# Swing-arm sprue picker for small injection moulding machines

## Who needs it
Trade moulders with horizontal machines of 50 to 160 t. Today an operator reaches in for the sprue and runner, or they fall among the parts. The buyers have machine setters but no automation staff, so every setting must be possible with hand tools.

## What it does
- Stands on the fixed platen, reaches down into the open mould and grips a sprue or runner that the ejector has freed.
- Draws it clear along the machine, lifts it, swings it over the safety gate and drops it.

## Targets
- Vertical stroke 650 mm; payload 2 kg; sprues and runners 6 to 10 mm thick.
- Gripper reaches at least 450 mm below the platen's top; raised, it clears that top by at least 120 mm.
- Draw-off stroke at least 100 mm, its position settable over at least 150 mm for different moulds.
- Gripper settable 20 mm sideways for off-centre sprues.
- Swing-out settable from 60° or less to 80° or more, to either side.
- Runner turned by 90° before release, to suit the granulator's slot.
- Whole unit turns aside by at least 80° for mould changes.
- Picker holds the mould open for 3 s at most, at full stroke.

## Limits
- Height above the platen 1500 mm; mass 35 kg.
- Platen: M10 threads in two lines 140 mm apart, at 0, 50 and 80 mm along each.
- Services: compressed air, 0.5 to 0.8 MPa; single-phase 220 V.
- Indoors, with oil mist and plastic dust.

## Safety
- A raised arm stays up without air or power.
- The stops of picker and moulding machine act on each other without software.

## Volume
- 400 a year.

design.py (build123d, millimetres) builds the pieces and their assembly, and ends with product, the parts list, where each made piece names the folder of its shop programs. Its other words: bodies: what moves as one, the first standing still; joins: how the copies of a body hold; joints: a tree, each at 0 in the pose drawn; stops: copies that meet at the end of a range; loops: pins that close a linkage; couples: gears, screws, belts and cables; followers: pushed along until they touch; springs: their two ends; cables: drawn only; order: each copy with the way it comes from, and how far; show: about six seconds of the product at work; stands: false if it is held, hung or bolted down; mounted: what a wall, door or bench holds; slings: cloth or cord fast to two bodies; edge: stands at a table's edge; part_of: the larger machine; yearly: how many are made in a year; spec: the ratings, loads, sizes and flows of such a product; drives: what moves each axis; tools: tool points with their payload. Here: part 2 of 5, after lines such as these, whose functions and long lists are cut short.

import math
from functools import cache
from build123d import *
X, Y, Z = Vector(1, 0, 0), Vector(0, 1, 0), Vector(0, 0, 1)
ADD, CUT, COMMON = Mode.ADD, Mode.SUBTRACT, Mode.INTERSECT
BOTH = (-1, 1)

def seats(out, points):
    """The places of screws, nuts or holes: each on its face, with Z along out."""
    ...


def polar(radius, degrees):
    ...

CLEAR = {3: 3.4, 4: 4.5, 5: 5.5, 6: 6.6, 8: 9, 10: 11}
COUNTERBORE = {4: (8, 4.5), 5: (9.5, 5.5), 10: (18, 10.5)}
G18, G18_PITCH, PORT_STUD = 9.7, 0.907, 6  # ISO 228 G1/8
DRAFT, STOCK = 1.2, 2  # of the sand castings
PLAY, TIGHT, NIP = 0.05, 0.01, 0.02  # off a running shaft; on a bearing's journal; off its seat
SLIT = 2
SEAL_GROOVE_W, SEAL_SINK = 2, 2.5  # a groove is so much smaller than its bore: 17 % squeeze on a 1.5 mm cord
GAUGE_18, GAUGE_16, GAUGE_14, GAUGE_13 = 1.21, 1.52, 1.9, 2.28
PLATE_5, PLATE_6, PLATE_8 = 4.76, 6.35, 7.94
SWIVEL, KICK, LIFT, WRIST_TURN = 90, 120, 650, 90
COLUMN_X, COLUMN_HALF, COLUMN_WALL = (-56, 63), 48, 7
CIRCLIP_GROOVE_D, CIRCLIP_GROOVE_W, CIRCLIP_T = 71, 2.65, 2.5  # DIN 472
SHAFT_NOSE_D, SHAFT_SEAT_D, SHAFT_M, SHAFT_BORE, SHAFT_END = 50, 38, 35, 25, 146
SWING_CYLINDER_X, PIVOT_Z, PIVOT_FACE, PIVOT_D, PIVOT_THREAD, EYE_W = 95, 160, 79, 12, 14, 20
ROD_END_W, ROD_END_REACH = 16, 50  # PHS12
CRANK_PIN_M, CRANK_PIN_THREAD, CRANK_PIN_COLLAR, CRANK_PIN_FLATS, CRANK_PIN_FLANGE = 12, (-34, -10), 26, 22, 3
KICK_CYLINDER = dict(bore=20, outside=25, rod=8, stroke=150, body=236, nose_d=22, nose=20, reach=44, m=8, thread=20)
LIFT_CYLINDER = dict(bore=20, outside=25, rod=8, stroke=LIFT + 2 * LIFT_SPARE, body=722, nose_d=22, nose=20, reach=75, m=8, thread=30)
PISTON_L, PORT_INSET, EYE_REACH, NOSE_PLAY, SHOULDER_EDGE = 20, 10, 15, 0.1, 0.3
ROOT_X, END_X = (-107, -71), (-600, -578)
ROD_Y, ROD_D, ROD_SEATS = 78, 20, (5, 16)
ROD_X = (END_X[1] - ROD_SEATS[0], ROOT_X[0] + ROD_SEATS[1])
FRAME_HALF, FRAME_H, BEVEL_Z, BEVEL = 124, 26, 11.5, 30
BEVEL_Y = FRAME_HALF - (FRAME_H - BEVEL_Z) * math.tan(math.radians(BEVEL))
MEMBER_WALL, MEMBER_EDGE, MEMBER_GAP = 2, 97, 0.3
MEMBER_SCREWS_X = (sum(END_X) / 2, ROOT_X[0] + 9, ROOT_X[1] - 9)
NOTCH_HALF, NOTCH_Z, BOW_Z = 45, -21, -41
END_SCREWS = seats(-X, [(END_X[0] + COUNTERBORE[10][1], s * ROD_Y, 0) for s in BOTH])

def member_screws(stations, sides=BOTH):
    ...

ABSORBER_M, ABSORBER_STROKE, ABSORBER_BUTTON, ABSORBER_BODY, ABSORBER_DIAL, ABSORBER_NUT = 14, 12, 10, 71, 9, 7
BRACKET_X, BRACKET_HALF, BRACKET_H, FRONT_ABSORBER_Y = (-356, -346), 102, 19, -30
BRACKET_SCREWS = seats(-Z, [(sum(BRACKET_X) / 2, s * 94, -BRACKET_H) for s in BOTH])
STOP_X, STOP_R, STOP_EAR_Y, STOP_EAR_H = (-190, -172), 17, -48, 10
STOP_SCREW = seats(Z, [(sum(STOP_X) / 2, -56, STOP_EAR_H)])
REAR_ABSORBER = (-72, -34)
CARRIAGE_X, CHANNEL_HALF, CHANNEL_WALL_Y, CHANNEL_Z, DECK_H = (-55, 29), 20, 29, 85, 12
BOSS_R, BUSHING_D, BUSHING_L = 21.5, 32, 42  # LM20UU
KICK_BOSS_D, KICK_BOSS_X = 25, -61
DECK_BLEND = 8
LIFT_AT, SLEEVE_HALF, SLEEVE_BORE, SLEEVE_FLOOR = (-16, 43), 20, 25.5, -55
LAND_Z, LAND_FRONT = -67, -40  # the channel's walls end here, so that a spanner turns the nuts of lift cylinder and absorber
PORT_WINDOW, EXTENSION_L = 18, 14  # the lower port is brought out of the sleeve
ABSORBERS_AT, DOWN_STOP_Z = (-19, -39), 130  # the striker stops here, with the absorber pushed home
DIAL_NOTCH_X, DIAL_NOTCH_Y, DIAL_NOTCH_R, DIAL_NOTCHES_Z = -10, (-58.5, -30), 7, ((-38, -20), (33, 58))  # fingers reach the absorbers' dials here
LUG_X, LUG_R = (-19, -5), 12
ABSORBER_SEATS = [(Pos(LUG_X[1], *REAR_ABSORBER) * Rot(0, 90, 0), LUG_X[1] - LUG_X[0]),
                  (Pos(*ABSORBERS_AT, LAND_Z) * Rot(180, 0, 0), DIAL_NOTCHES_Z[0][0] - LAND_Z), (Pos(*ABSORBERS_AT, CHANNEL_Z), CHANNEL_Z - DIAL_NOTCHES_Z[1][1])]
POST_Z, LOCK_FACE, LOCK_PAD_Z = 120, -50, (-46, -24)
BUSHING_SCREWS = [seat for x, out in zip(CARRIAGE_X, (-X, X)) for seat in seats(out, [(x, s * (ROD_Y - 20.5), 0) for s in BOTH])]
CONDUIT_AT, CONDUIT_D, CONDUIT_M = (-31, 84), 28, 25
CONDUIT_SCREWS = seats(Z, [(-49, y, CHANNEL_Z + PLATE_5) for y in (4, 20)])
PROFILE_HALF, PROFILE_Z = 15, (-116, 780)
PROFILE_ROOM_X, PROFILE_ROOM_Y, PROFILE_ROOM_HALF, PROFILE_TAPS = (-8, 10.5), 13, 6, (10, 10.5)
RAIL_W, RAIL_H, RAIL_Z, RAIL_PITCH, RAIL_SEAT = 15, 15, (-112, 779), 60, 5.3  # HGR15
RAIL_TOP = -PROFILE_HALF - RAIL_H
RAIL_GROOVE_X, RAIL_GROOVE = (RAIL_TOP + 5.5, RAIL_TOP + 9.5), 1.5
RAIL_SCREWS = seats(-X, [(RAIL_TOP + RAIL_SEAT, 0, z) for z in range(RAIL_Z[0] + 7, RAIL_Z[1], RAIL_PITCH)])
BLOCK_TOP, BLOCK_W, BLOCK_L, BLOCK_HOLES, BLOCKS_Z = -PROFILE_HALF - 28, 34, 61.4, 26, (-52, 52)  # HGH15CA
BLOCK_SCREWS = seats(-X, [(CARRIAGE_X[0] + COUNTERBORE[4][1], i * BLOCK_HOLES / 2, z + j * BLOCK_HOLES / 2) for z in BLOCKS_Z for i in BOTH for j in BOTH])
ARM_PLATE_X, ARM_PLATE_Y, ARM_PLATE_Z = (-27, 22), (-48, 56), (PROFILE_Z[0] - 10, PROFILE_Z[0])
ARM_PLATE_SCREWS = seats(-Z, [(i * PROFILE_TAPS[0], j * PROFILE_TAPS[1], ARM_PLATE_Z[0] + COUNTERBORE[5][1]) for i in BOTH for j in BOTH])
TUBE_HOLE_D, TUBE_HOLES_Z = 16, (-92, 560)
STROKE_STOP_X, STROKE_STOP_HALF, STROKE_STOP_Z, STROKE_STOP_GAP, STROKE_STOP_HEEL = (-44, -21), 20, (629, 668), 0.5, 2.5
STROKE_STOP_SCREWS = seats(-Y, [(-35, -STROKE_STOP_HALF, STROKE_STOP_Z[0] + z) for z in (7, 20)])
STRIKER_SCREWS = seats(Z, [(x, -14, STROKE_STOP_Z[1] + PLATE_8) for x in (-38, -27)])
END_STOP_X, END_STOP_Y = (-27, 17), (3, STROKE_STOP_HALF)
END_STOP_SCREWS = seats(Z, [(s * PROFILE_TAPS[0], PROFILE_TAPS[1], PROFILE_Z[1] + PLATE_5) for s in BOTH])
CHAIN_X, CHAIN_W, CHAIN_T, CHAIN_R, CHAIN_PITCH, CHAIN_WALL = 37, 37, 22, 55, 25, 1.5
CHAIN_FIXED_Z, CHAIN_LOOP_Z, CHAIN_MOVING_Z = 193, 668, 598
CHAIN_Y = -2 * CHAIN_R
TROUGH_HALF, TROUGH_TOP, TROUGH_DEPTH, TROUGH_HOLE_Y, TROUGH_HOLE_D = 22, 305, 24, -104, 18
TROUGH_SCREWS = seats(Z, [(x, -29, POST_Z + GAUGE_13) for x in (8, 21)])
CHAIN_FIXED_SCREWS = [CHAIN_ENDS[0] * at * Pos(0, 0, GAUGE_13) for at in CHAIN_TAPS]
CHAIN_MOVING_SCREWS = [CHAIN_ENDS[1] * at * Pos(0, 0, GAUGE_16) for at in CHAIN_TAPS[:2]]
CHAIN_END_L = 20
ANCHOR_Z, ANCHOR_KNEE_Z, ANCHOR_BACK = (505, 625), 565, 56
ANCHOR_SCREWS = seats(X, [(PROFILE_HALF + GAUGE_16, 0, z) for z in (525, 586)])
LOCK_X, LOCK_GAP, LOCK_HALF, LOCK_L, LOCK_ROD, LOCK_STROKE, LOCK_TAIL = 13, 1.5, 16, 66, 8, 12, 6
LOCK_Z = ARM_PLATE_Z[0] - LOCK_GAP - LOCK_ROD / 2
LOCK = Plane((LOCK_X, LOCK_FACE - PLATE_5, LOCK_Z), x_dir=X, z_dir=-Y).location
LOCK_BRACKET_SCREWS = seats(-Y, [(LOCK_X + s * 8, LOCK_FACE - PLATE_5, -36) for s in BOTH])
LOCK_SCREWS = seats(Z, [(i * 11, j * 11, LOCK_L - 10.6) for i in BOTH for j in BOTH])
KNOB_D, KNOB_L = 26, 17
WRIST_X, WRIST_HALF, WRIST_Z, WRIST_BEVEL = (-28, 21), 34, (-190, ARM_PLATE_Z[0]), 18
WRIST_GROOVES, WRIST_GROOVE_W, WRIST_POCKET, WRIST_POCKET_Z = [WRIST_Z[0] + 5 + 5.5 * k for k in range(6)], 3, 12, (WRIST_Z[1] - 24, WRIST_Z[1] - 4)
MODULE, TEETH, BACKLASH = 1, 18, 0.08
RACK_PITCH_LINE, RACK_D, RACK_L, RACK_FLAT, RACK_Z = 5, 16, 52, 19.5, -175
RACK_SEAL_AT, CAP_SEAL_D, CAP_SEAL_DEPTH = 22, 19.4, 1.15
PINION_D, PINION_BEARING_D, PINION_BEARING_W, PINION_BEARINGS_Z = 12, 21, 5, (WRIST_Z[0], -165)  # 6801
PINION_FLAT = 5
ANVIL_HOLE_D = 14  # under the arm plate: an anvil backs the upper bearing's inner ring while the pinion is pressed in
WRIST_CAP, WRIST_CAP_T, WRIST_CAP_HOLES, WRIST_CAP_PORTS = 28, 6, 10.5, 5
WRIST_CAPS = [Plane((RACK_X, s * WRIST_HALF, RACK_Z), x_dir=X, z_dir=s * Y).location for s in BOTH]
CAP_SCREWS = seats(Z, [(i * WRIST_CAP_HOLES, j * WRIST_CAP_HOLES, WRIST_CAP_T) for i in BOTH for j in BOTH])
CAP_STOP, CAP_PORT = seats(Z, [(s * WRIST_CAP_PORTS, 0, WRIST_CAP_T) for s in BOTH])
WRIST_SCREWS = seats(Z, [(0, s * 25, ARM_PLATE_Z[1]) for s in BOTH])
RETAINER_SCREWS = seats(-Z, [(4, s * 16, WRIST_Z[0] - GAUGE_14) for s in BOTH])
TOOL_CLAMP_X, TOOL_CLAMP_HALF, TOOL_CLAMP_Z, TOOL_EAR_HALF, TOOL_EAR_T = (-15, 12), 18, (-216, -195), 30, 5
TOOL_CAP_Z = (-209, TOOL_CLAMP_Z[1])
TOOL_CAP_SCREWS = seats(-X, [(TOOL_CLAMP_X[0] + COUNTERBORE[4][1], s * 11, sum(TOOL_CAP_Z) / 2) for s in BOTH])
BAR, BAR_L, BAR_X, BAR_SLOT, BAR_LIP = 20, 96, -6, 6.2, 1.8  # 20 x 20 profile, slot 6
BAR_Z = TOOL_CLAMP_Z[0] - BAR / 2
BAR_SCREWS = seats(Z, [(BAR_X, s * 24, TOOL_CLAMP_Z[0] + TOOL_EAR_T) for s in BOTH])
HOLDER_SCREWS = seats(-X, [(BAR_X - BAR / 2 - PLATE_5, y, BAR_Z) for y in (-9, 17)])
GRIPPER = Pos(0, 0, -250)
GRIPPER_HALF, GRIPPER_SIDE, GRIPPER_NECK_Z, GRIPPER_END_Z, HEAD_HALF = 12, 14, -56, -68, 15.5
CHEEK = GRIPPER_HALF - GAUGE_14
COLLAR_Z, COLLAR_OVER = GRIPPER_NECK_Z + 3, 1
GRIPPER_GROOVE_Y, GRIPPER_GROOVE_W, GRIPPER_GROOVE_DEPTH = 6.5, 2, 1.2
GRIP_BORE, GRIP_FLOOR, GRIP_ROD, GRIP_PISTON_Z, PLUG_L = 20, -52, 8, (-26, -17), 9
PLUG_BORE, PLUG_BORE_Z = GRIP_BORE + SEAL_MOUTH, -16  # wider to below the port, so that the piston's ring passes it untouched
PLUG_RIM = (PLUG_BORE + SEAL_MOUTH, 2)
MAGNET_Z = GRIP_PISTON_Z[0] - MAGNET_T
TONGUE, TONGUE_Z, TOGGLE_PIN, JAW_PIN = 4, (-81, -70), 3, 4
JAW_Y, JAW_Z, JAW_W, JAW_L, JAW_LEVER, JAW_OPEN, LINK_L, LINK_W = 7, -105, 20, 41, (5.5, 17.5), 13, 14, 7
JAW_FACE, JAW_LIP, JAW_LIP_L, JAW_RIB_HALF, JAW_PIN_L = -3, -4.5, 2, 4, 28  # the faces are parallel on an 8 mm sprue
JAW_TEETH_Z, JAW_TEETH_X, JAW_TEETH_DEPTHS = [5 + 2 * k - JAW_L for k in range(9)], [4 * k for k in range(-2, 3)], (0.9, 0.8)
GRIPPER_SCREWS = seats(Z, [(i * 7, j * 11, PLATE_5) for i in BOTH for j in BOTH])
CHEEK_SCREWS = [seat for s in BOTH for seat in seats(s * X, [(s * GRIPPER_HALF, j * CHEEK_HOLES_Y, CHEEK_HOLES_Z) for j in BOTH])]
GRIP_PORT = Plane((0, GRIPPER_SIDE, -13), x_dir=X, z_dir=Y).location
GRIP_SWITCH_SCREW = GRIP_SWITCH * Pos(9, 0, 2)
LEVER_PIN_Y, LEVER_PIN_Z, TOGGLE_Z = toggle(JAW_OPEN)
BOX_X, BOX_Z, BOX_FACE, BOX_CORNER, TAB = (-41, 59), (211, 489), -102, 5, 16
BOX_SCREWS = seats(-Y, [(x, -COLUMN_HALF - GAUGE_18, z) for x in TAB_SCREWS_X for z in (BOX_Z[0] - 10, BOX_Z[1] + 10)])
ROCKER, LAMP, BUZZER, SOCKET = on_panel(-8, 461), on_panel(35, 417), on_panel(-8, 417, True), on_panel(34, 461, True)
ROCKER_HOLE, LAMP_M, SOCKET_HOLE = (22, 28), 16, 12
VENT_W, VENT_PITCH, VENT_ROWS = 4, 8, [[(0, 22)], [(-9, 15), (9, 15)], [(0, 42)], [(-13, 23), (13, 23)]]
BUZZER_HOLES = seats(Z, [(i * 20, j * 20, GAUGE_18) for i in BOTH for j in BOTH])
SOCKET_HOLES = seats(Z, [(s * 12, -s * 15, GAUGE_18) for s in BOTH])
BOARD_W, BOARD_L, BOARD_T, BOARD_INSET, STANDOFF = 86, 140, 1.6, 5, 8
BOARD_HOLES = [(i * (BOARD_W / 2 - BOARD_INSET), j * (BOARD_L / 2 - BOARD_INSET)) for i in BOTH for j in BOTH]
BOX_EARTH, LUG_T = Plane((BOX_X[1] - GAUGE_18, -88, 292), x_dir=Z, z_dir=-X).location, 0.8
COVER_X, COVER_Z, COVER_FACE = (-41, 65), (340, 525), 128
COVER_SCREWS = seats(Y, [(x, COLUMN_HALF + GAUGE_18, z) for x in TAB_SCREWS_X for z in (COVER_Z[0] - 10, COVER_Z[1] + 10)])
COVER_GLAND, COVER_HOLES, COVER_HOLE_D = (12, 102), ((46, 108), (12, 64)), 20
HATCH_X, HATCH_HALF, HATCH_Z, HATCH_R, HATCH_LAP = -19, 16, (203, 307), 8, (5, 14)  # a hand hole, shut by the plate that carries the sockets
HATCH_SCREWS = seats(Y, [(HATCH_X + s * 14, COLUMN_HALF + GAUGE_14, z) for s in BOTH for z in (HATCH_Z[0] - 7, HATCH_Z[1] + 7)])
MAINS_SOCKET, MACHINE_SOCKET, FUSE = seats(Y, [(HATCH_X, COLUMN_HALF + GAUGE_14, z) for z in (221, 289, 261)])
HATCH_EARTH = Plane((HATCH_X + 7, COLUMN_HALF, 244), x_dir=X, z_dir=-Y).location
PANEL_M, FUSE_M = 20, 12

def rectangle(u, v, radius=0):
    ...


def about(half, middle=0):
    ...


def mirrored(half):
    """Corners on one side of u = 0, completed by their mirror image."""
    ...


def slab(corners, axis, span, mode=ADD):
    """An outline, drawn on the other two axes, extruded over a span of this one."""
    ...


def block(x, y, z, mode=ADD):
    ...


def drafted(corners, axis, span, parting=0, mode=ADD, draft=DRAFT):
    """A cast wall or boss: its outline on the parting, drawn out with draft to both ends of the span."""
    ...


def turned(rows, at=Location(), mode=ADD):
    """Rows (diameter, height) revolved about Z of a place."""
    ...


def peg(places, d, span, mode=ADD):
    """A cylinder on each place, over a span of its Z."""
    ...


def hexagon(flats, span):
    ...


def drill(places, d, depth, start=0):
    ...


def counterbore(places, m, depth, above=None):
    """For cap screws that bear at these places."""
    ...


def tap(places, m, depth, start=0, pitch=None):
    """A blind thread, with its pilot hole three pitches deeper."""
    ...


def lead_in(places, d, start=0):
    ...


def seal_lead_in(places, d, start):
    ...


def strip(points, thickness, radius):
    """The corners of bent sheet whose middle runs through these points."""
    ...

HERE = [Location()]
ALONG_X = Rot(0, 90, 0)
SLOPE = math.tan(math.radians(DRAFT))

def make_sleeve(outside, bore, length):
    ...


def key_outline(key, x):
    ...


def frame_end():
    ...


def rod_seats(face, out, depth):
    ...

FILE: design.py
def make_end_plate():
    """Its notch passes the kick cylinder, and the front absorber with its nut."""
    half = [(NOTCH_HALF - 3, NOTCH_Z, 28), (NOTCH_HALF, FRAME_H, 3), *frame_end(), (50, -FRAME_H, 10), (26, BOW_Z, 60)]
    with BuildPart() as plate:
        slab(mirrored(half), "x", END_X)
        rod_seats(END_X[1], X, ROD_SEATS[0])
        counterbore(END_SCREWS, 10, 8)
        tap(member_screws(MEMBER_SCREWS_X[:1]), 5, 10, MEMBER_WALL)
    return plate.part


def member_section():
    """It bears on the plates with its two bevels; flanges and web stand clear."""
    slope, middle = math.tan(math.radians(BEVEL)), MEMBER_WALL / 2
    z, y = FRAME_H + MEMBER_GAP + middle, FRAME_HALF + MEMBER_GAP + middle
    shift = middle / math.cos(math.radians(BEVEL))
    upper = [(MEMBER_EDGE, z), (BEVEL_Y + shift - (z - FRAME_H) * slope, z), (y, BEVEL_Z - (y - FRAME_HALF - shift) / slope)]
    return strip([*upper, *((u, -v) for u, v in reversed(upper))], MEMBER_WALL, 0.5)


def make_side_member(side=1):
    with BuildPart() as member:
        slab([(side * y, *rest) for y, *rest in member_section()], "x", (END_X[0], ROOT_X[1]))
        drill(member_screws(MEMBER_SCREWS_X, [side]), CLEAR[5], MEMBER_WALL)
    return member.part


def make_guide_rod():
    d, length = ROD_D - 0.02, ROD_X[1] - ROD_X[0]
    with BuildPart() as rod:
        turned([(0, 0), (d - 1, 0), (d, 0.5), (d, length - 0.5), (d - 1, length), (0, length)])
        tap([*seats(-Z, [(0, 0, 0)]), Pos(0, 0, length)], 10, 26)
    return rod.part


def make_kick_bracket():
    front = lambda *ys: seats(-X, [(BRACKET_X[0], y, 0) for y in ys])
    thick = BRACKET_X[1] - BRACKET_X[0]
    with BuildPart() as bracket:
        slab(rectangle(about(BRACKET_HALF), about(BRACKET_H), 2), "x", BRACKET_X)
        drill(front(-ROD_Y, ROD_Y), ROD_D, thick)
        drill(front(0), KICK_CYLINDER["nose_d"] + NOSE_PLAY, thick)
        drill(front(FRONT_ABSORBER_Y), ABSORBER_M, thick)
        for s in BOTH:
            block(BRACKET_X, (s * ROD_Y, s * BRACKET_HALF), about(SLIT / 2), CUT)
        drill(BRACKET_SCREWS, CLEAR[5], BRACKET_H)
        drill(BRACKET_SCREWS, 5, 2 * BRACKET_H)
    return bracket.part


def make_rear_stop():
    y, z = REAR_ABSORBER
    with BuildPart() as stop:
        slab([(-ROD_Y - STOP_R, STOP_R, 16), (-ROD_Y + 12, STOP_R, 8), (-ROD_Y + STOP_R - 1, STOP_EAR_H, 5), (STOP_EAR_Y, STOP_EAR_H, 1),
              (STOP_EAR_Y, -STOP_EAR_H - 2, 1),
              (y + LUG_R, -STOP_EAR_H - 2, 5), (y + LUG_R, z - LUG_R, 11), (y - LUG_R + 1, z - LUG_R, 9), (-ROD_Y - STOP_R, -8, 16)], "x", STOP_X)
        peg([Pos(0, -ROD_Y, 0) * ALONG_X], ROD_D, STOP_X, CUT)
        block(STOP_X, (-ROD_Y, STOP_EAR_Y), about(SLIT / 2), CUT)
        drill(STOP_SCREW, CLEAR[6], STOP_EAR_H)
        drill(STOP_SCREW, 6, 2 * STOP_EAR_H + 6)
    return stop.part


# ==== Carriage
@cache
def carriage_shape():
    """The carriage as moulded, before coring; it parts at z = 0."""
    front, back = CARRIAGE_X[0] - STOCK, CARRIAGE_X[1] + STOCK
    inner, floor = CHANNEL_HALF - 3.5, BLOCK_TOP + 3.5
    post_x, post_y = about(14, ABSORBERS_AT[0]), ABSORBERS_AT[1] - 14
    y, z = REAR_ABSORBER
    with BuildPart() as lug:
        drafted(rectangle((LUG_X[0] - STOCK - 1, LUG_X[1]), about(2 * LUG_R, y)), "z", (z - 2 * LUG_R, 0))
        slab([(y - LUG_R - 1, -10), (y - LUG_R, z - LUG_R, 11), (y + LUG_R, z - LUG_R, 11), (y + LUG_R + 1, -10)], "x", CARRIAGE_X, COMMON)
    with BuildPart() as carriage:
        channel = [(CHANNEL_WALL_Y, front - 2, 4), (CHANNEL_WALL_Y, -3, 3), (inner, -3, 3), (inner, floor, 3)]
        drafted([(x, y, r) for y, x, r in mirrored(channel)], "z", (-CHANNEL_Z, CHANNEL_Z + STOCK))
        for s in BOTH:
            drafted(rectangle((front, back), sorted((s * (inner + 1), s * (ROD_Y - 10)))), "z", about(DECK_H))
            turned([(0, front - 1.5), (2 * BOSS_R, front), (2 * BOSS_R, back), (0, back + 1.5)], Pos(0, s * ROD_Y, 0) * ALONG_X)
        drafted(rectangle(about(SLEEVE_HALF, LIFT_AT[0]), about(SLEEVE_HALF, LIFT_AT[1]), 6), "z", (LAND_Z - STOCK, 0))
        drafted([(post_x[0], -inner - 6), (post_x[0], post_y, 8), (post_x[1], post_y, 8), (post_x[1], -inner - 6)], "z", (0, CHANNEL_Z + STOCK))
        drafted(rectangle(post_x, (post_y, -inner - 6), 4), "z", (LAND_Z - STOCK, 0))
        drafted(rectangle((-9, back + 2.5), (-40, -inner + 1), 4), "z", (0, POST_Z + STOCK))
        drafted(rectangle((-10, back + 2.5), (LOCK_FACE - 2.5, -inner + 1), 3), "z", (LOCK_PAD_Z[0], 0))
        add(lug.part)
        wall, up = lambda z: CHANNEL_WALL_Y - z * SLOPE, DECK_H + DECK_BLEND + 1
        blend = [(inner + 5, DECK_H - 1), (CHANNEL_WALL_Y + DECK_BLEND, DECK_H - 1), (CHANNEL_WALL_Y + DECK_BLEND, DECK_H), (wall(DECK_H), DECK_H, DECK_BLEND),
                 (wall(up), up), (inner + 5, up)]
        for i in BOTH:
            for j in BOTH:
                slab([(i * y, j * z, *r) for y, z, *r in blend], "x", (front + 1, post_x[0] + 2))
        turned([(0, KICK_BOSS_X - STOCK - 1), (KICK_BOSS_D + 2 * STOCK, KICK_BOSS_X - STOCK), (KICK_BOSS_D + 2 * STOCK, CARRIAGE_X[0]),
                (0, CARRIAGE_X[0])], ALONG_X)
    return carriage.part


def make_carriage():
    front, back = CARRIAGE_X
    far = about(200)
    with BuildPart() as carriage:
        add(carriage_shape())
        block(CARRIAGE_X, far, (-200, POST_Z), COMMON)
        peg([ALONG_X], KICK_BOSS_D, (KICK_BOSS_X, front))
        block((BLOCK_TOP, back), about(CHANNEL_HALF), far, CUT)
        block((front, -4), far, (CHANNEL_Z, POST_Z), CUT)
        block((-4, back), (0, 200), (CHANNEL_Z, POST_Z), CUT)
        block((LAND_FRONT, back), far, (-200, LAND_Z), CUT)
        mouth, floor = DIAL_NOTCH_Y
        for low, high in DIAL_NOTCHES_Z:
            slab([(mouth, low), (floor, low, DIAL_NOTCH_R), (floor, high, DIAL_NOTCH_R), (mouth, high)], "x", (front, DIAL_NOTCH_X), CUT)
        slab(rectangle((LOCK_FACE - 12, LOCK_FACE), (LOCK_PAD_Z[0] - 10, LOCK_PAD_Z[1] + 4), 5), "x", (LUG_X[1] + 0.5, back), CUT)
        bores = seats(-X, [(front, s * ROD_Y, 0) for s in BOTH])
        drill(bores, BUSHING_D, back - front)
        lead_in([*bores, *seats(X, [(back, s * ROD_Y, 0) for s in BOTH])], BUSHING_D)
        tap(BUSHING_SCREWS, 4, 9)
        counterbore(BLOCK_SCREWS, 4, 8)
        drill(seats(-X, [(KICK_BOSS_X, 0, 0)]), 8, BLOCK_TOP - KICK_BOSS_X)
        drill(ABSORBER_SEATS[0][:1], ABSORBER_M, ABSORBER_SEATS[0][1])
        block((LUG_X[0] - 5, LUG_X[0]), about(LUG_R + 2, REAR_ABSORBER[0]), (REAR_ABSORBER[1] - LUG_R - 2, -BOSS_R - 0.5), CUT)
        peg([Pos(*LIFT_AT)], SLEEVE_BORE, (SLEEVE_FLOOR, DECK_H + 10), CUT)
        peg([Pos(*LIFT_AT)], LIFT_CYLINDER["nose_d"] + NOSE_PLAY, (LAND_Z, SLEEVE_FLOOR), CUT)
        peg(seats(-X, [(*LIFT_AT, SLEEVE_FLOOR + PORT_INSET)]), PORT_WINDOW, (0, SLEEVE_HALF + 1), CUT)
        for at, depth in ABSORBER_SEATS[1:]:
            drill([at], ABSORBER_M, depth + DIAL_NOTCH_R)
        tap(LOCK_BRACKET_SCREWS, 5, 11, PLATE_5)
        tap(TROUGH_SCREWS, 5, 12, GAUGE_13)
        tap(CONDUIT_SCREWS, 4, 9, PLATE_5)
    return carriage.part


def make_lock_bracket():
    with BuildPart() as bracket:
        slab(rectangle(about(LOCK_HALF, LOCK_X), (LOCK_Z - LOCK_HALF - 2, LOCK_PAD_Z[1] - 3), 3), "y", (LOCK_FACE - PLATE_5, LOCK_FACE))
        drill(LOCK_BRACKET_SCREWS, CLEAR[5], PLATE_5)
        drill([LOCK], LOCK_ROD + 0.5, PLATE_5)
        drill([LOCK * at for at in LOCK_SCREWS], 4, LOCK_L)
    return bracket.part


def make_lock_knob():
    with BuildPart() as knob:
        turned([(0, 0), (9, 0), (10, 0.5), (10, KNOB_L - 5), (KNOB_D - 1, KNOB_L - 5), (KNOB_D, KNOB_L - 4.5), (KNOB_D, KNOB_L - 1), (KNOB_D - 2, KNOB_L),
                (0, KNOB_L)])
        tap(seats(-Z, [(0, 0, 0)]), 5, 10)
    return knob.part


def make_conduit_bracket():
    x, y = CONDUIT_AT
    with BuildPart() as bracket:
        slab([(CARRIAGE_X[0] - 6, -3, 3), (BLOCK_TOP, -3, 3), (BLOCK_TOP, 26, 3), (-36, 34, 3), (-36, y - 22, 4), (x + 22, y - 22, 12), (x + 22, y + 22, 20),
              (CARRIAGE_X[0] - 6, y + 22, 20)],
             "z", (CHANNEL_Z, CHANNEL_Z + PLATE_5))
        drill([Pos(x, y, CHANNEL_Z + PLATE_5)], CONDUIT_M + 0.5, PLATE_5)
        drill(CONDUIT_SCREWS, CLEAR[4], PLATE_5)
    return bracket.part


def make_chain_trough():
    t, web = GAUGE_13, CHAIN_Y - CHAIN_T / 2
    left, right = about(TROUGH_HALF + t / 2, CHAIN_X)
    neck, foot = about(TROUGH_HALF - t, CHAIN_X), POST_Z + 2 * t
    with BuildPart() as trough:
        slab(strip([(left, web + TROUGH_DEPTH), (left, web - t / 2), (right, web - t / 2), (right, web + TROUGH_DEPTH)], t, t), "z", (foot + 1, TROUGH_TOP))
        slab(rectangle((web - 2 * t, web + TROUGH_DEPTH), (POST_Z, TROUGH_TOP))[:2] + [(web + TROUGH_DEPTH, TROUGH_TOP, 18), (web - 2 * t, TROUGH_TOP)], "x",
             about(100), COMMON)
        slab(strip([(web - t / 2, foot + 5), (web - t / 2, POST_Z + t / 2), (web + 20, POST_Z + t / 2)], t, t), "x", neck)
        slab([(neck[0], web + 12), (neck[1], web + 12), (neck[1], web + 45, 60), (neck[1] + 10, -45, 8), (neck[1] + 10, -CHANNEL_HALF - 1.5, 5),
              (0, -CHANNEL_HALF - 1.5, 3), (0, -45, 8), (neck[0], web + 40, 60)], "z", (POST_Z, POST_Z + t))
        drill([Pos(CHAIN_X, TROUGH_HOLE_Y, POST_Z + t)], TROUGH_HOLE_D, t)
        drill(TROUGH_SCREWS, CLEAR[5], t)
        drill(CHAIN_FIXED_SCREWS, CLEAR[4], t)
    return trough.part


# ==== Arm
def profile_section():
    """Outline and void; the thick front wall takes the rail's screws, the corners those of the arm plate."""
    (front, back), y, half = PROFILE_ROOM_X, PROFILE_ROOM_Y, PROFILE_ROOM_HALF
    void = [(half, front, 1), (half, -half + 0.5, 1), (y, -half + 0.5, 1), (y, half - 0.5, 1), (half, half - 0.5, 1), (half, back, 1)]
    return rectangle(about(PROFILE_HALF), about(PROFILE_HALF), 1.5), [(x, y, r) for y, x, r in mirrored(void)]


def make_arm_profile():
    outside, void = profile_section()
    rear_wall = PROFILE_HALF - PROFILE_ROOM_X[1] + 1
    with BuildPart() as profile:
        slab(outside, "z", PROFILE_Z)
        slab(void, "z", PROFILE_Z, CUT)
        drill(RAIL_SCREWS, 4, PROFILE_HALF + PROFILE_ROOM_X[0], RAIL_H - RAIL_SEAT)
        tap(ARM_PLATE_SCREWS, 5, 13, 10 - COUNTERBORE[5][1])
        tap(END_STOP_SCREWS, 5, 13, PLATE_5)
        drill(ANCHOR_SCREWS, 4, rear_wall, GAUGE_16)
        drill(seats(X, [(PROFILE_HALF, 0, z) for z in TUBE_HOLES_Z]), TUBE_HOLE_D, rear_wall + 5)
    return profile.part


def make_arm_plate():
    with BuildPart() as plate:
        (front, back), (near, far) = ARM_PLATE_X, ARM_PLATE_Y
        slab([(front, near, 2), (back, near, 2), (back, 20, 5), (-6, far, 5), (front, far, 2)], "z", ARM_PLATE_Z)
        counterbore(ARM_PLATE_SCREWS, 5, 5)
        drill(WRIST_SCREWS, CLEAR[6], 10)
        drill([Pos(*LIFT_AT, ARM_PLATE_Z[1])], CLEAR[8], 10)
    return plate.part


def stop_jaw(side):
    """One half of the stroke stop: it bears on the other's heel and on the rail's head, and its lip lies in the rail's groove."""
    (front, back), lip = STROKE_STOP_X, RAIL_GROOVE_X[0] + 0.2
    heel = front + STROKE_STOP_HEEL
    corners = [(front, 0), (heel, 0), (heel, STROKE_STOP_GAP), (RAIL_TOP - 0.2, STROKE_STOP_GAP), (RAIL_TOP - 0.2, RAIL_W / 2), (lip, RAIL_W / 2),
               (lip, RAIL_W / 2 - RAIL_GROOVE + 0.2),
               (back, RAIL_W / 2 - RAIL_GROOVE + 0.2), (back, STROKE_STOP_HALF), (front, STROKE_STOP_HALF)]
    slab([(x, side * y) for x, y in corners], "z", STROKE_STOP_Z)


def make_stop_jaw():
    with BuildPart() as jaw:
        stop_jaw(-1)
        drill(STROKE_STOP_SCREWS, CLEAR[6], STROKE_STOP_HALF)
        tap(STRIKER_SCREWS, 5, 10, PLATE_8)
    return jaw.part


def make_stop_counter_jaw():
    with BuildPart() as jaw:
        stop_jaw(1)
        drill(STROKE_STOP_SCREWS, 6, 2 * STROKE_STOP_HALF)
    return jaw.part


def make_striker():
    front, beside, clear = STROKE_STOP_X[0] - 2, -RAIL_W / 2 - 0.5, -PROFILE_HALF - 2
    with BuildPart() as striker:
        slab([(front, -2, 2), (RAIL_TOP - 1, -2, 1), (RAIL_TOP - 1, beside, 1), (clear, beside, 1), (clear, clear, 1), (4, clear, 4), (4, -50, 14),
              (front, -50, 26)],
             "z", (STROKE_STOP_Z[1], STROKE_STOP_Z[1] + PLATE_8))
        drill(STRIKER_SCREWS, CLEAR[5], PLATE_8)
    return striker.part


def make_end_stop():
    """On top of the arm: the stroke stop comes up against it at the full stroke, and can't leave the rail."""
    with BuildPart() as plate:
        slab(rectangle(END_STOP_X, END_STOP_Y, 3), "z", (PROFILE_Z[1], PROFILE_Z[1] + PLATE_5))
        drill(END_STOP_SCREWS, CLEAR[5], PLATE_5)
    return plate.part


def make_chain_anchor():
    t, (low, high) = GAUGE_16, ANCHOR_Z
    web, half = PROFILE_HALF + t / 2, (CHAIN_T + t) / 2
    with BuildPart() as anchor:
        slab(strip([(ANCHOR_BACK, -half), (web, -half), (web, half), (web + 14, half)], t, t), "z", ANCHOR_Z)
        slab([(0, low), (PROFILE_HALF + 8, low), (ANCHOR_BACK, ANCHOR_KNEE_Z, 4), (ANCHOR_BACK, high, 4), (0, high)], "y", about(CHAIN_T), COMMON)
        drill(ANCHOR_SCREWS, CLEAR[4], t)
        drill(seats(X, [(PROFILE_HALF + t, 0, TUBE_HOLES_Z[1])]), TUBE_HOLE_D, t)
        drill(CHAIN_MOVING_SCREWS, CLEAR[4], t)
    return anchor.part


# ==== Wrist
def make_wrist_body():
    (front, back), low = WRIST_X, WRIST_Z[0]
    mouth = seats(-Z, [(0, 0, low)])
    depth = PINION_BEARINGS_Z[1] + PINION_BEARING_W - low
    with BuildPart() as body:
        slab([(x, y) for y, x in mirrored([(WRIST_HALF, front), (WRIST_HALF, back - WRIST_BEVEL), (WRIST_HALF - WRIST_BEVEL, back)])], "z", WRIST_Z)
        slab(rectangle(about(16), WRIST_POCKET_Z, 5), "x", (front, front + WRIST_POCKET), CUT)
        drill(seats(-X, [(front, 0, sum(WRIST_POCKET_Z) / 2)]), 12, 8, WRIST_POCKET)
        for z in WRIST_GROOVES:
            block((front, front + 0.5), about(WRIST_HALF), about(WRIST_GROOVE_W / 2, z), CUT)
        drill(WRIST_CAPS[:1], RACK_D, 2 * WRIST_HALF)
        drill(WRIST_CAPS, CAP_SEAL_D, CAP_SEAL_DEPTH)
        seal_lead_in(WRIST_CAPS, RACK_D, CAP_SEAL_DEPTH)
        drill(mouth, PINION_BEARING_D - NIP, depth)
        drill(mouth, PINION_BEARING_D - 4, depth + 2)
        drill(mouth, ANVIL_HOLE_D, WRIST_Z[1] - low)
        lead_in(mouth, PINION_BEARING_D - NIP)
        tap([cap * at for cap in WRIST_CAPS for at in CAP_SCREWS], 3, 7, WRIST_CAP_T)
        tap(WRIST_SCREWS, 6, 12, 10)
        tap(RETAINER_SCREWS, 3, 7, GAUGE_14)
    return body.part


def make_wrist_cap():
    with BuildPart() as cap:
        slab(rectangle(about(WRIST_CAP / 2), about(WRIST_CAP / 2), 2), "z", (0, WRIST_CAP_T))
        drill(CAP_SCREWS, CLEAR[3], WRIST_CAP_T)
        drill([CAP_STOP], 4, WRIST_CAP_T)
        drill([CAP_PORT], 5, WRIST_CAP_T)
    return cap.part


def seal_groove(d, middle):
    low, high = about(SEAL_GROOVE_W / 2, middle)
    floor = d + PLAY - SEAL_SINK
    return [(d, low), (floor, low), (floor, high), (d, high)]


def make_rack_piston():
    """Its teeth face +X, with a gap in the middle."""
    d, end, pitch = RACK_D - PLAY, RACK_L / 2, math.pi * MODULE
    flank, tip, root = math.tan(math.radians(20)), RACK_PITCH_LINE + MODULE, RACK_PITCH_LINE - 1.25 * MODULE
    width = lambda x: pitch / 4 + BACKLASH / 2 + (x - RACK_PITCH_LINE) * flank
    with BuildPart() as rack:
        turned([(0, -end), (d - 1, -end), (d, 0.5 - end), *seal_groove(d, -RACK_SEAL_AT), *seal_groove(d, RACK_SEAL_AT), (d, end - 0.5),
                (d - 1, end), (0, end)])
        block((tip, d), about(d), about(RACK_FLAT), CUT)
        for s in BOTH:  # the cutter's run-out
            block((root - 0.1, d), about(d), (s * RACK_TEETH, s * RACK_FLAT), CUT)
        for z in RACK_GAPS:
            slab([(root, z - width(root)), (tip + 1, z - width(tip + 1)), (tip + 1, z + width(tip + 1)), (root, z + width(root))], "y", about(d), CUT)
    return rack.part


RACK_GAPS, RACK_TEETH = [k * math.pi * MODULE for k in range(-3, 4)], 11


def gear_section(plane):
    """Involute teeth, 20 degrees; one is centred on +X."""
    pitch_r = MODULE * TEETH / 2
    base, tip, root = pitch_r * math.cos(math.radians(20)), pitch_r + MODULE, pitch_r - 1.25 * MODULE
    involute = lambda r: math.degrees(math.tan(a := math.acos(base / r)) - a)
    half = lambda r: 90 / TEETH - math.degrees(BACKLASH / 2 / pitch_r) + involute(pitch_r) - involute(max(r, base))
    with BuildSketch(plane) as gear:
        with BuildLine():
            for k in range(TEETH):
                at = lambda r, s, k=k: polar(r, 360 * k / TEETH + s * half(r))
                for s in BOTH:
                    Line(at(root, s), at(base, s))
                    ThreePointArc(at(base, s), at(pitch_r + 0.1, s), at(tip, s))
                ThreePointArc(at(tip, -1), at(tip, 0), at(tip, 1))
                ThreePointArc(at(root, 1), polar(root, 360 * (k + 0.5) / TEETH), at(root, -1, k + 1))
        make_face()
    return gear.sketch


PINION_TEETH_Z = (PINION_BEARINGS_Z[0] + PINION_BEARING_W + 1, PINION_BEARINGS_Z[1] - 1)


def make_wrist_pinion(to_grind=0):
    journal, nose, shoulder = PINION_D + TIGHT + to_grind, PINION_D - 0.02, 14.5
    (low, high), end = PINION_TEETH_Z, TOOL_CLAMP_Z[0] + 0.5
    top = PINION_BEARINGS_Z[1] + PINION_BEARING_W
    with BuildPart() as pinion:
        turned([(0, end), (nose - 1, end), (nose, end + 0.5), (nose, WRIST_Z[0] - 1), (journal, WRIST_Z[0] - 0.5), (journal, low - 1), (shoulder, low - 1),
                (shoulder, high + 1),
                (journal, high + 1), (journal, top - 0.5), (journal - 1, top), (0, top)])
        extrude(gear_section(Plane.XY.offset(low).rotated((0, 0, PINION_PHASE))), high - low, dir=Z)
        block((-PINION_D, -PINION_FLAT), about(PINION_D), (TOOL_CAP_Z[0] - 0.1, TOOL_CAP_Z[1] + 0.1), CUT)
    return pinion.part


PINION_PHASE = 180 - WRIST_TURN / 2  # a tooth stands in the rack's middle gap at half the turn


def make_wrist_retainer():
    with BuildPart() as retainer:
        slab(rectangle((-13, 14), about(21), 6), "z", (WRIST_Z[0] - GAUGE_14, WRIST_Z[0]))
        drill([Pos(0, 0, WRIST_Z[0])], PINION_BEARING_D - 4, GAUGE_14)
        drill(RETAINER_SCREWS, CLEAR[3], GAUGE_14)
    return retainer.part


def make_tool_clamp():
    (front, back), (low, high) = TOOL_CLAMP_X, TOOL_CLAMP_Z
    with BuildPart() as clamp:
        slab(rectangle((BAR_X - BAR / 2, back), about(TOOL_EAR_HALF), 3), "z", (low, low + TOOL_EAR_T))
        block((0.5 - PINION_FLAT, back), about(TOOL_CLAMP_HALF), TOOL_CLAMP_Z)
        peg(HERE, PINION_D, TOOL_CLAMP_Z, CUT)
        drill(TOOL_CAP_SCREWS, 4, back - front)
        drill(BAR_SCREWS, CLEAR[4], TOOL_EAR_T)
    return clamp.part


def make_tool_clamp_cap():
    with BuildPart() as cap:
        slab(rectangle(about(TOOL_CLAMP_HALF), TOOL_CAP_Z, 2), "x", (TOOL_CLAMP_X[0], -PINION_FLAT))
        counterbore(TOOL_CAP_SCREWS, 4, 6)
    return cap.part


def bar_section():
    half, mouth = BAR / 2, BAR_SLOT / 2
    slot = [(mouth, half), (mouth, half - BAR_LIP), (5.5, half - BAR_LIP), (5.5, 6.7), (2.8, 4)]
    side = [(half, half, 1), *((u, v, 0.4) for u, v in mirrored(slot))]
    return [((p := Vector(u, v).rotate(Axis.Z, 90 * k)).X, p.Y, r) for k in range(4) for u, v, r in side]


def make_tool_bar():
    with BuildPart() as bar:
        slab(bar_section(), "z", about(BAR_L / 2))
        peg(HERE, 4.2, about(BAR_L / 2), CUT)
    return bar.part


# ==== Gripper
def make_gripper_holder():
    t, top, half = PLATE_5, GRIPPER.position.Z, GRIPPER_SIDE + 1
    leg = BAR_X - BAR / 2 - t / 2
    ys = [at.position.Y for at in HOLDER_SCREWS]
    with BuildPart() as holder:
        slab(strip([(leg, BAR_Z), (leg, top + t / 2), (GRIPPER_HALF + 1, top + t / 2)], t, 6.2), "y", about(half))
        slab([(-half, top + 12), (half, top + 12), (ys[1] + 7, BAR_Z - 7, 4), (ys[1] + 7, BAR_Z + 7, 5), (ys[0] - 7, BAR_Z + 7, 5), (ys[0] - 7, BAR_Z - 7)],
             "x", about(t / 2, leg))
        drill(HOLDER_SCREWS, CLEAR[4], t)
        drill([GRIPPER * at for at in GRIPPER_SCREWS], CLEAR[3], t)
    return holder.part


def make_gripper_body():
    with BuildPart() as body:
        block(about(GRIPPER_HALF), about(GRIPPER_SIDE), (GRIPPER_NECK_Z, 0))
        block(about(CHEEK), about(HEAD_HALF), (GRIPPER_END_Z, GRIPPER_NECK_Z))
        block(about(GRIPPER_HALF + COLLAR_OVER), about(HEAD_HALF), (GRIPPER_NECK_Z, COLLAR_Z))
        with BuildSketch(Plane.YZ.offset(-GRIPPER_HALF), Plane.YZ.offset(GRIPPER_HALF)):
            with Locations(*[(s * GRIPPER_GROOVE_Y, 0) for s in BOTH]):
                SlotOverall(-2 * COLLAR_Z - 4, GRIPPER_GROOVE_W, rotation=90)
        extrude(amount=GRIPPER_GROOVE_DEPTH, both=True, mode=CUT)
        drill(HERE, GRIP_BORE, -GRIP_FLOOR)
        drill(HERE, PLUG_BORE, -PLUG_BORE_Z)
        drill(HERE, *PLUG_RIM)
        seal_lead_in(HERE, PLUG_BORE, PLUG_RIM[1])
        seal_lead_in(HERE, GRIP_BORE, -PLUG_BORE_Z)
        drill(HERE, GRIP_ROD, -GRIPPER_END_Z)
        tap(GRIPPER_SCREWS, 3, 8.5, PLATE_5)
        drill(CHEEK_SCREWS[:2], 3, 2 * GRIPPER_HALF)
        drill([GRIP_PORT], 5, GRIPPER_SIDE - 7)
        tap([GRIP_SWITCH_SCREW], 3, 5, 2)
        drill(seats(X, [(GRIPPER_HALF, 0, GRIP_FLOOR + 4)]), 2, GRIPPER_HALF - 7)  # vent
    return body.part


def make_gripper_plug():
    d, rim = PLUG_BORE - PLAY, PLUG_RIM[0] - 0.2
    with BuildPart() as plug:
        turned([(0, GRIP_PISTON_Z[1]), (GRIP_ROD, GRIP_PISTON_Z[1]), (GRIP_ROD, -PLUG_L), (d - 1, -PLUG_L), (d, 0.5 - PLUG_L), *seal_groove(d, PLUG_SEAL_Z),
                (d, -PLUG_RIM[1] - 0.5), (rim, -PLUG_RIM[1]), (rim, 0), (0, 0)])
    return plug.part


PLUG_SEAL_Z = -(PLUG_L + PLUG_RIM[1]) / 2

def make_gripper_piston():
    d, rod, (low, high) = GRIP_BORE - PLAY, GRIP_ROD - PLAY, GRIP_PISTON_Z
    with BuildPart() as piston:
        turned([(0, TONGUE_Z[0]), (rod - 1, TONGUE_Z[0]), (rod, TONGUE_Z[0] + 0.5), (rod, low), (d - 1, low), (d, low + 0.5), *seal_groove(d, (low + high) / 2),
                (d, high - 0.5), (d - 1, high), (0, high)])
        for s in BOTH:
            block((s * TONGUE / 2, s * rod), about(rod), TONGUE_Z, CUT)
        peg([Pos(0, 0, TOGGLE_Z) * ALONG_X], TOGGLE_PIN - 0.02, about(TONGUE), CUT)
    return piston.part


def make_gripper_spring():
    return make_sleeve(16, 13.6, MAGNET_Z - GRIP_FLOOR)


def make_cheek_plate():
    with BuildPart() as plate:
        slab(mirrored([(HEAD_HALF, GRIPPER_NECK_Z - 0.5, 1), (HEAD_HALF, -82, 20), (12.5, JAW_Z - 11, 11)]), "x", (CHEEK, GRIPPER_HALF))
        drill(CHEEK_SCREWS[2:], CLEAR[3], GAUGE_14)
        drill(seats(X, [(GRIPPER_HALF, s * JAW_Y, JAW_Z) for s in BOTH]), JAW_PIN - 0.02, GAUGE_14)
    return plate.part


def make_jaw():
    """About its pivot, with its face upright. Crossed V-grooves leave teeth that bite along and across the arm, and the lip hooks under a runner."""
    (y, z), lip = JAW_LEVER, JAW_LIP_L - JAW_L
    across, along = JAW_TEETH_DEPTHS
    corners = [(-5, 1, 6), (y - 3.6, z + 3.6, 3), (y + 3.8, z + 3.6, 3), (5, -5, 20), (1.5, -JAW_L, 1), (JAW_LIP, -JAW_L), (JAW_LIP, lip), (JAW_FACE, lip),
               (JAW_FACE, -12, 6), (-5, -6, 6)]
    with BuildPart() as jaw:
        slab(corners, "x", about(JAW_W / 2))
        block((TONGUE / 2, JAW_W), about(JAW_W), (8, 30), CUT)  # room for the link
        for s in BOTH:
            slab([(7, -4), (1, -16, 10), (0, -JAW_L - 1), (7, -JAW_L - 1)], "x", sorted((s * JAW_RIB_HALF, s * JAW_W)), CUT)
        for at in JAW_TEETH_Z:
            slab([(JAW_FACE, at - across), (JAW_FACE + across, at), (JAW_FACE, at + across)], "x", about(JAW_W), CUT)
        for at in JAW_TEETH_X:
            slab([(at - along, JAW_FACE), (at, JAW_FACE + along), (at + along, JAW_FACE)], "z", (JAW_TEETH_Z[0], JAW_TEETH_Z[-1]), CUT)
        peg([ALONG_X], JAW_PIN + 0.03, about(JAW_W), CUT)
        peg([Pos(0, y, z) * ALONG_X], TOGGLE_PIN - 0.02, about(JAW_W), CUT)
    return jaw.part


def make_toggle_link():
    with BuildPart() as link:
        with BuildSketch():
            with Locations((LINK_L / 2, 0)):
                SlotCenterToCenter(LINK_L, LINK_W)
        extrude(amount=PLATE_8)
        peg([Pos(0, 0), Pos(LINK_L, 0)], TOGGLE_PIN + 0.03, (0, PLATE_8), CUT)
    return link.part


# ==== Covers and board
def wrap(xs, face, span):
    """A U of sheet over a flank of the column, with round upright corners."""
    t, s = GAUGE_18, math.copysign(1, face)
    front, edge, left, right = face - s * t / 2, s * (COLUMN_HALF + 0.5), xs[0] + t / 2, xs[1] - t / 2
    slab(strip([(left, edge), (left, front), (right, front), (right, edge)], t, BOX_CORNER), "z", span)


def make_electrical_box():
    with BuildPart() as box:
        wrap(BOX_X, BOX_FACE, BOX_Z)
        with BuildSketch(Plane(ROCKER)):
            Rectangle(*ROCKER_HOLE)
        extrude(amount=-GAUGE_18, mode=CUT)
        with BuildSketch(Plane(BUZZER)):
            for row in range(-3, 4):
                for x, length in VENT_ROWS[3 - abs(row)]:
                    with Locations((x, row * VENT_PITCH)):
                        SlotOverall(length, VENT_W)
        extrude(amount=GAUGE_18, mode=CUT)
        drill([LAMP], LAMP_M + 0.3, GAUGE_18)
        peg([SOCKET], SOCKET_HOLE, (0, GAUGE_18), CUT)
        drill([*(BUZZER * at for at in BUZZER_HOLES), *(SOCKET * at for at in SOCKET_HOLES)], CLEAR[3], GAUGE_18)
        drill([BOX_EARTH], CLEAR[4], GAUGE_18)
    return box.part


def make_box_end():
    """The box's top with its tab, and turned over its floor. It is TIG welded into the box all round, so that nothing falls in."""
    t, inside = GAUGE_18, (BOX_X[0] + GAUGE_18, BOX_X[1] - GAUGE_18)
    top, tab = BOX_Z[1] - t / 2, -COLUMN_HALF - t / 2
    with BuildPart() as end:
        slab(strip([(BOX_FACE, top), (tab, top), (tab, BOX_Z[1] + TAB)], t, t), "x", BOX_X)
        slab(rectangle(inside, (BOX_FACE + t, 0), BOX_CORNER), "z", about(2 * TAB, top), COMMON)
        drill(BOX_SCREWS, CLEAR[4], t)
    return end.part


def make_valve_cover():
    """A tray with a tab above and below."""
    t, (left, right), (low, high) = GAUGE_18, COVER_X, COVER_Z
    front, tab, ends = COVER_FACE - t / 2, COLUMN_HALF + t / 2, (low + t / 2, high - t / 2)
    with BuildPart() as cover:
        wrap(COVER_X, COVER_FACE, (low + 2 * t + 0.5, high - 2 * t - 0.5))
        slab(strip([(tab, low - TAB), (tab, ends[0]), (front, ends[0]), (front, ends[1]), (tab, ends[1]), (tab, high + TAB)], t, t), "x",
             (left + t + BOX_CORNER + 0.5, right - t - BOX_CORNER - 0.5))
        for z in ends:
            slab(rectangle((left + t + 0.3, right - t - 0.3), (COLUMN_HALF + 6, COVER_FACE - 6), 1), "z", about(t / 2, z))
        drill([Pos(*COVER_GLAND, COVER_Z[1])], CONDUIT_M + 0.5, GAUGE_18)
        peg([Pos(*p, COVER_Z[0]) for p in COVER_HOLES], COVER_HOLE_D, (0, GAUGE_18), CUT)
        drill(COVER_SCREWS, CLEAR[4], GAUGE_18)
    return cover.part


def make_socket_plate():
    """Its sockets and fuse holder are fitted and wired on the bench."""
    side, end = HATCH_LAP
    with BuildPart() as plate:
        slab(rectangle(about(HATCH_HALF + side, HATCH_X), (HATCH_Z[0] - end, HATCH_Z[1] + end), 4), "y", (COLUMN_HALF, COLUMN_HALF + GAUGE_14))
        drill([MAINS_SOCKET, MACHINE_SOCKET], PANEL_M + 0.3, GAUGE_14)
        drill([FUSE], FUSE_M + 0.3, GAUGE_14)
        drill([*HATCH_SCREWS, HATCH_EARTH], CLEAR[4], GAUGE_14)
    return plate.part


def make_control_board():
    with BuildPart() as board:
        block(about(BOARD_W / 2), about(BOARD_L / 2), (0, BOARD_T))
        peg([Pos(*p) for p in BOARD_HOLES], 3.2, (0, BOARD_T), CUT)
    return board.part


# ==== Standard parts
KEY_SIZE = {3: 2.5, 4: 3, 5: 4, 6: 5, 10: 8}
CAP_HEAD = {3: 5.5, 4: 7, 5: 8.5, 6: 10, 10: 16}
BUTTON_HEAD = {3: (5.7, 1.65, 2), 4: (7.6, 2.2, 2.5), 5: (9.5, 2.75, 3)}


def socket(flats, span):
    slab([polar(flats / math.sqrt(3), 60 * k) for k in range(6)], "z", span, CUT)


def shank(m, length):
    tip = min(0.12 * m, 0.6)
    return [(0, -length), (m - 2 * tip, -length), (m, tip - length), (m, 0)]


@cache
def cap_screw(m, length):
    with BuildPart() as screw:
        turned([*shank(m, length), (CAP_HEAD[m], 0), (CAP_HEAD[m], 0.9 * m), (CAP_HEAD[m] - 0.18 * m, m), (0, m)])
        socket(KEY_SIZE[m], (0.45 * m, m))
    return screw.part


@cache
def button_screw(m, length):
    d, h, key = BUTTON_HEAD[m]
    with BuildPart() as screw:
        turned([*shank(m, length), (d, 0), (d, 0.15 * h), (0.85 * d, 0.55 * h), (0.5 * d, h), (0, h)])
        socket(key, (0.35 * h, h))
    return screw.part


def set_screw(m, length):
    with BuildPart() as screw:
        turned([*shank(m, length), (0, 0)])
        socket(m / 2, (-0.6 * m, 0))
    return screw.part


@cache
def nut(m, flats, height):
    edge = 0.06 * flats
    with BuildPart() as part:
        hexagon(flats, (0, height))
        turned([(m, 0), (flats, 0), (1.16 * flats, min(edge, height / 3)), (1.16 * flats, height - min(edge, height / 3)), (flats, height), (m, height)],
               mode=COMMON)
    return part.part


def lock_nut(m, flats, height, collar):
    """With a polyamide ring in its collar."""
    with BuildPart() as part:
        add(nut(m, flats, height))
        turned([(m, height), (0.94 * flats, height), (0.8 * flats, height + collar), (m, height + collar)])
    return part.part


def washer(bore, outside, thickness):
    return make_sleeve(outside, bore, thickness)


def dowel(d, length):
    with BuildPart() as pin:
        turned([(0, 0), (0.8 * d, 0), (d, 0.1 * d), (d, length - 0.1 * d), (0.8 * d, length), (0, length)])
    return pin.part


def o_ring(bore, cord):
    with BuildPart() as ring:
        Torus((bore + cord) / 2, cord / 2)
    return ring.part


def e_clip(groove, outside, thickness):
    with BuildPart() as clip:
        turned([(groove, 0), (outside, 0), (outside, thickness), (groove, thickness)])
        block((0, outside), about(0.42 * groove), (0, thickness), CUT)
    return clip.part


def circlip():
    with BuildPart() as clip:
        turned([(CIRCLIP_GROOVE_D - 11, 0), (CIRCLIP_GROOVE_D, 0), (CIRCLIP_GROOVE_D, CIRCLIP_T), (CIRCLIP_GROOVE_D - 11, CIRCLIP_T)])
        block((0, CIRCLIP_GROOVE_D), about(9), (0, CIRCLIP_T), CUT)
    return clip.part


def shaft_nut():
    with BuildPart() as part:
        turned([(SHAFT_M, 0), (47, 0), (53, 2), (53, 8), (47, 8), (47, 11), (SHAFT_M, 11)])
        with PolarLocations(26.5, 4):
            Box(4, 5, 16, mode=CUT)
    return part.part


def parallel_key(key):
    with BuildPart() as part:
        slab(key_outline(key, 0), "z", (0, key[1]))
    return part.part


def slot_nut():
    """Z is 0 on the face that bears under the lips."""
    with BuildPart() as part:
        slab(mirrored([(3, 1.2), (3, 0), (5.2, 0), (5.2, -1.4), (3.4, -3.2)]), "x", about(5))
        peg(HERE, 4, about(4), CUT)
    return part.part


def standoff():
    with BuildPart() as part:
        hexagon(5.5, (0, STANDOFF))
        peg(HERE, 3, (-6, 0))
        peg(HERE, 3, (2, STANDOFF), CUT)
    return part.part


# ==== Bought units
def rod_end_housing():
    """The eye lies on X, the shank points to -Z."""
    with BuildPart() as housing:
        peg([ALONG_X], 30, about(6))
        block(about(6), about(8), (-24, 0))
        turned([(0, -ROD_END_REACH), (17.5, -ROD_END_REACH), (17.5, -24), (12, -18), (0, -18)])
        hexagon(19, (-ROD_END_REACH, 6.5 - ROD_END_REACH))
        Sphere(11.15, mode=CUT)
        peg(HERE, 12, (-ROD_END_REACH, 24 - ROD_END_REACH), CUT)
    return housing.part


def rod_end_ball():
    with BuildPart() as ball:
        Sphere(11.1)
        block(about(ROD_END_W / 2), about(12), about(12), COMMON)
        peg([ALONG_X], CRANK_PIN_M, about(12), CUT)
    return ball.part


def ports(size):
    """The two ports of a round cylinder, front and rear; a fitting's outlet points along X of each."""
    return [Plane((size["outside"] / 2, 0, z), x_dir=Z, z_dir=X).location for z in (-PORT_INSET, PORT_INSET - size["body"])]


def cap_length(size):
    return (size["body"] - size["stroke"] - PISTON_L) / 2


def barrel(size, eye=False):
    """Z is 0 on the shoulder behind the nose."""
    d, body, cap = size["outside"], size["body"], cap_length(size)
    seam = lambda z: [(d, z - 0.5), (d - 1, z), (d, z + 0.5)]
    with BuildPart() as part:
        turned([(0, -body), (d - 2, -body), (d, 1 - body), *seam(cap - body), *seam(-cap), (d, -SHOULDER_EDGE), (d - 2 * SHOULDER_EDGE, 0),
                (size["nose_d"], 0), (size["nose_d"], size["nose"]), (0, size["nose"])])
        if eye:
            slab(rectangle(about(13), (-body - EYE_REACH - 13, 20 - body), 12), "y", about(EYE_W / 2 - 0.1))
            peg(seats(Y, [(0, 0, -body - EYE_REACH)]), PIVOT_D, about(EYE_W), CUT)
        else:
            peg(HERE, 16, (-body - 6, -body))
        peg(HERE, size["bore"], (cap - body, -cap), CUT)
        peg(HERE, size["rod"] + PLAY, (-cap, size["nose"]), CUT)
        drill(ports(size), G18, 7)
    return part.part


def piston_rod(size):
    """In the barrel's coordinates, fully in."""
    back, neck, piston = cap_length(size) - size["body"], size["reach"] - size["thread"], size["bore"] - PLAY
    step = [(size["rod"], neck), (size["m"], neck)] if size["m"] < size["rod"] else []
    with BuildPart() as part:
        turned([(0, back), (piston, back), (piston, back + PISTON_L), (size["rod"], back + PISTON_L), *step, (size["m"], size["reach"]), (0, size["reach"])])
    return part.part


ABSORBER_ROD, ABSORBER_BORE, ABSORBER_PISTON_Z = 4, 8, (20, 26)


def absorber():
    """Z is 0 on the nose, which is the fixed stop for the plunger's button; the dial is at the back."""
    back, dial = ABSORBER_BODY, ABSORBER_BODY + ABSORBER_DIAL
    with BuildPart() as part:
        turned([(0, 0), (ABSORBER_M, 0), (ABSORBER_M, back), (9, back), (9, back + 2), (12, back + 2), (12, dial), (0, dial)])
        peg(HERE, ABSORBER_ROD + PLAY, (0, ABSORBER_PISTON_Z[0]), CUT)
        peg(HERE, ABSORBER_BORE + PLAY, (ABSORBER_PISTON_Z[0] - ABSORBER_STROKE, ABSORBER_PISTON_Z[1] + 1), CUT)
    return part.part


def absorber_plunger():
    """In the absorber's coordinates, pushed home."""
    low, high = ABSORBER_PISTON_Z
    with BuildPart() as part:
        turned([(0, -ABSORBER_BUTTON), (11, -ABSORBER_BUTTON), (12, 0.5 - ABSORBER_BUTTON), (12, 0), (ABSORBER_ROD, 0), (ABSORBER_ROD, low), (ABSORBER_BORE, low),
                (ABSORBER_BORE, high), (0, high)])
    return part.part


def rail_section(play=0):
    half, (a, b) = RAIL_W / 2 + play, RAIL_GROOVE_X
    return [(x, y) for y, x in mirrored([(half, RAIL_TOP - play), (half, a + play), (half - RAIL_GROOVE, a + play), (half - RAIL_GROOVE, b - play),
                                         (half, b - play), (half, -PROFILE_HALF)])]


def rail():
    with BuildPart() as part:
        slab(rail_section(), "z", RAIL_Z)
        peg(RAIL_SCREWS, 7.5, (0, RAIL_SEAT), CUT)
        drill(RAIL_SCREWS, CLEAR[4], RAIL_H - RAIL_SEAT)
    return part.part


BLOCK_TAPS = seats(-X, [(BLOCK_TOP, i * BLOCK_HOLES / 2, j * BLOCK_HOLES / 2) for i in BOTH for j in BOTH])


def rail_block():
    with BuildPart() as part:
        block((BLOCK_TOP, -PROFILE_HALF - 4.3), about(BLOCK_W / 2), about(19.7))
        block((BLOCK_TOP + 0.5, -PROFILE_HALF - 4.3), about(BLOCK_W / 2 - 0.5), about(BLOCK_L / 2))
        slab(rail_section(0.02), "z", about(BLOCK_L), CUT)
        drill(BLOCK_TAPS, 4, 6)
    return part.part


def chain_band(half):
    """The side view of the chain, so far to each side of its centre line."""
    mid, top, fixed_end, moving_end = CHAIN_Y / 2, CHAIN_LOOP_Z + CHAIN_R, CHAIN_FIXED_Z + CHAIN_END_L, CHAIN_MOVING_Z + CHAIN_END_L
    with BuildSketch(Plane.YZ.offset(CHAIN_X)) as band:
        with BuildLine():
            for h in (half, -half):
                Line((CHAIN_Y - h, fixed_end), (CHAIN_Y - h, CHAIN_LOOP_Z))
                ThreePointArc((CHAIN_Y - h, CHAIN_LOOP_Z), (mid, top + h), (h, CHAIN_LOOP_Z))
                Line((h, CHAIN_LOOP_Z), (h, moving_end))
            Line((CHAIN_Y - half, fixed_end), (CHAIN_Y + half, fixed_end))
            Line((-half, moving_end), (half, moving_end))
        make_face()
    return band.sketch


def cable_chain():
    links = [Pos(CHAIN_X, CHAIN_Y, z) for z in range(CHAIN_LOOP_Z - CHAIN_PITCH // 2, CHAIN_FIXED_Z + CHAIN_PITCH, -CHAIN_PITCH)]
    links += [Pos(CHAIN_X, CHAIN_Y / 2, CHAIN_LOOP_Z) * Rot(-(k + 0.5) * 180 / 7, 0, 0) * Pos(0, -CHAIN_R, 0) for k in range(7)]
    links += [Pos(CHAIN_X, 0, CHAIN_LOOP_Z - (k + 0.5) * CHAIN_PITCH) * Rot(180, 0, 0) for k in range(2)]
    with BuildPart() as chain:
        extrude(chain_band(CHAIN_T / 2), CHAIN_W / 2, both=True)
        extrude(chain_band(CHAIN_T / 2 - CHAIN_WALL), CHAIN_W / 2 - CHAIN_WALL, both=True, mode=CUT)
        peg([at * Pos(s * CHAIN_W / 2, 0, 0) * ALONG_X for at in links for s in BOTH], 12, about(0.6), CUT)
        with Locations(*[at * Pos(0, -CHAIN_T / 2, CHAIN_PITCH / 2 - 3) for at in links]):
            Box(CHAIN_W, 1.4, 2, mode=CUT)
    return chain.part
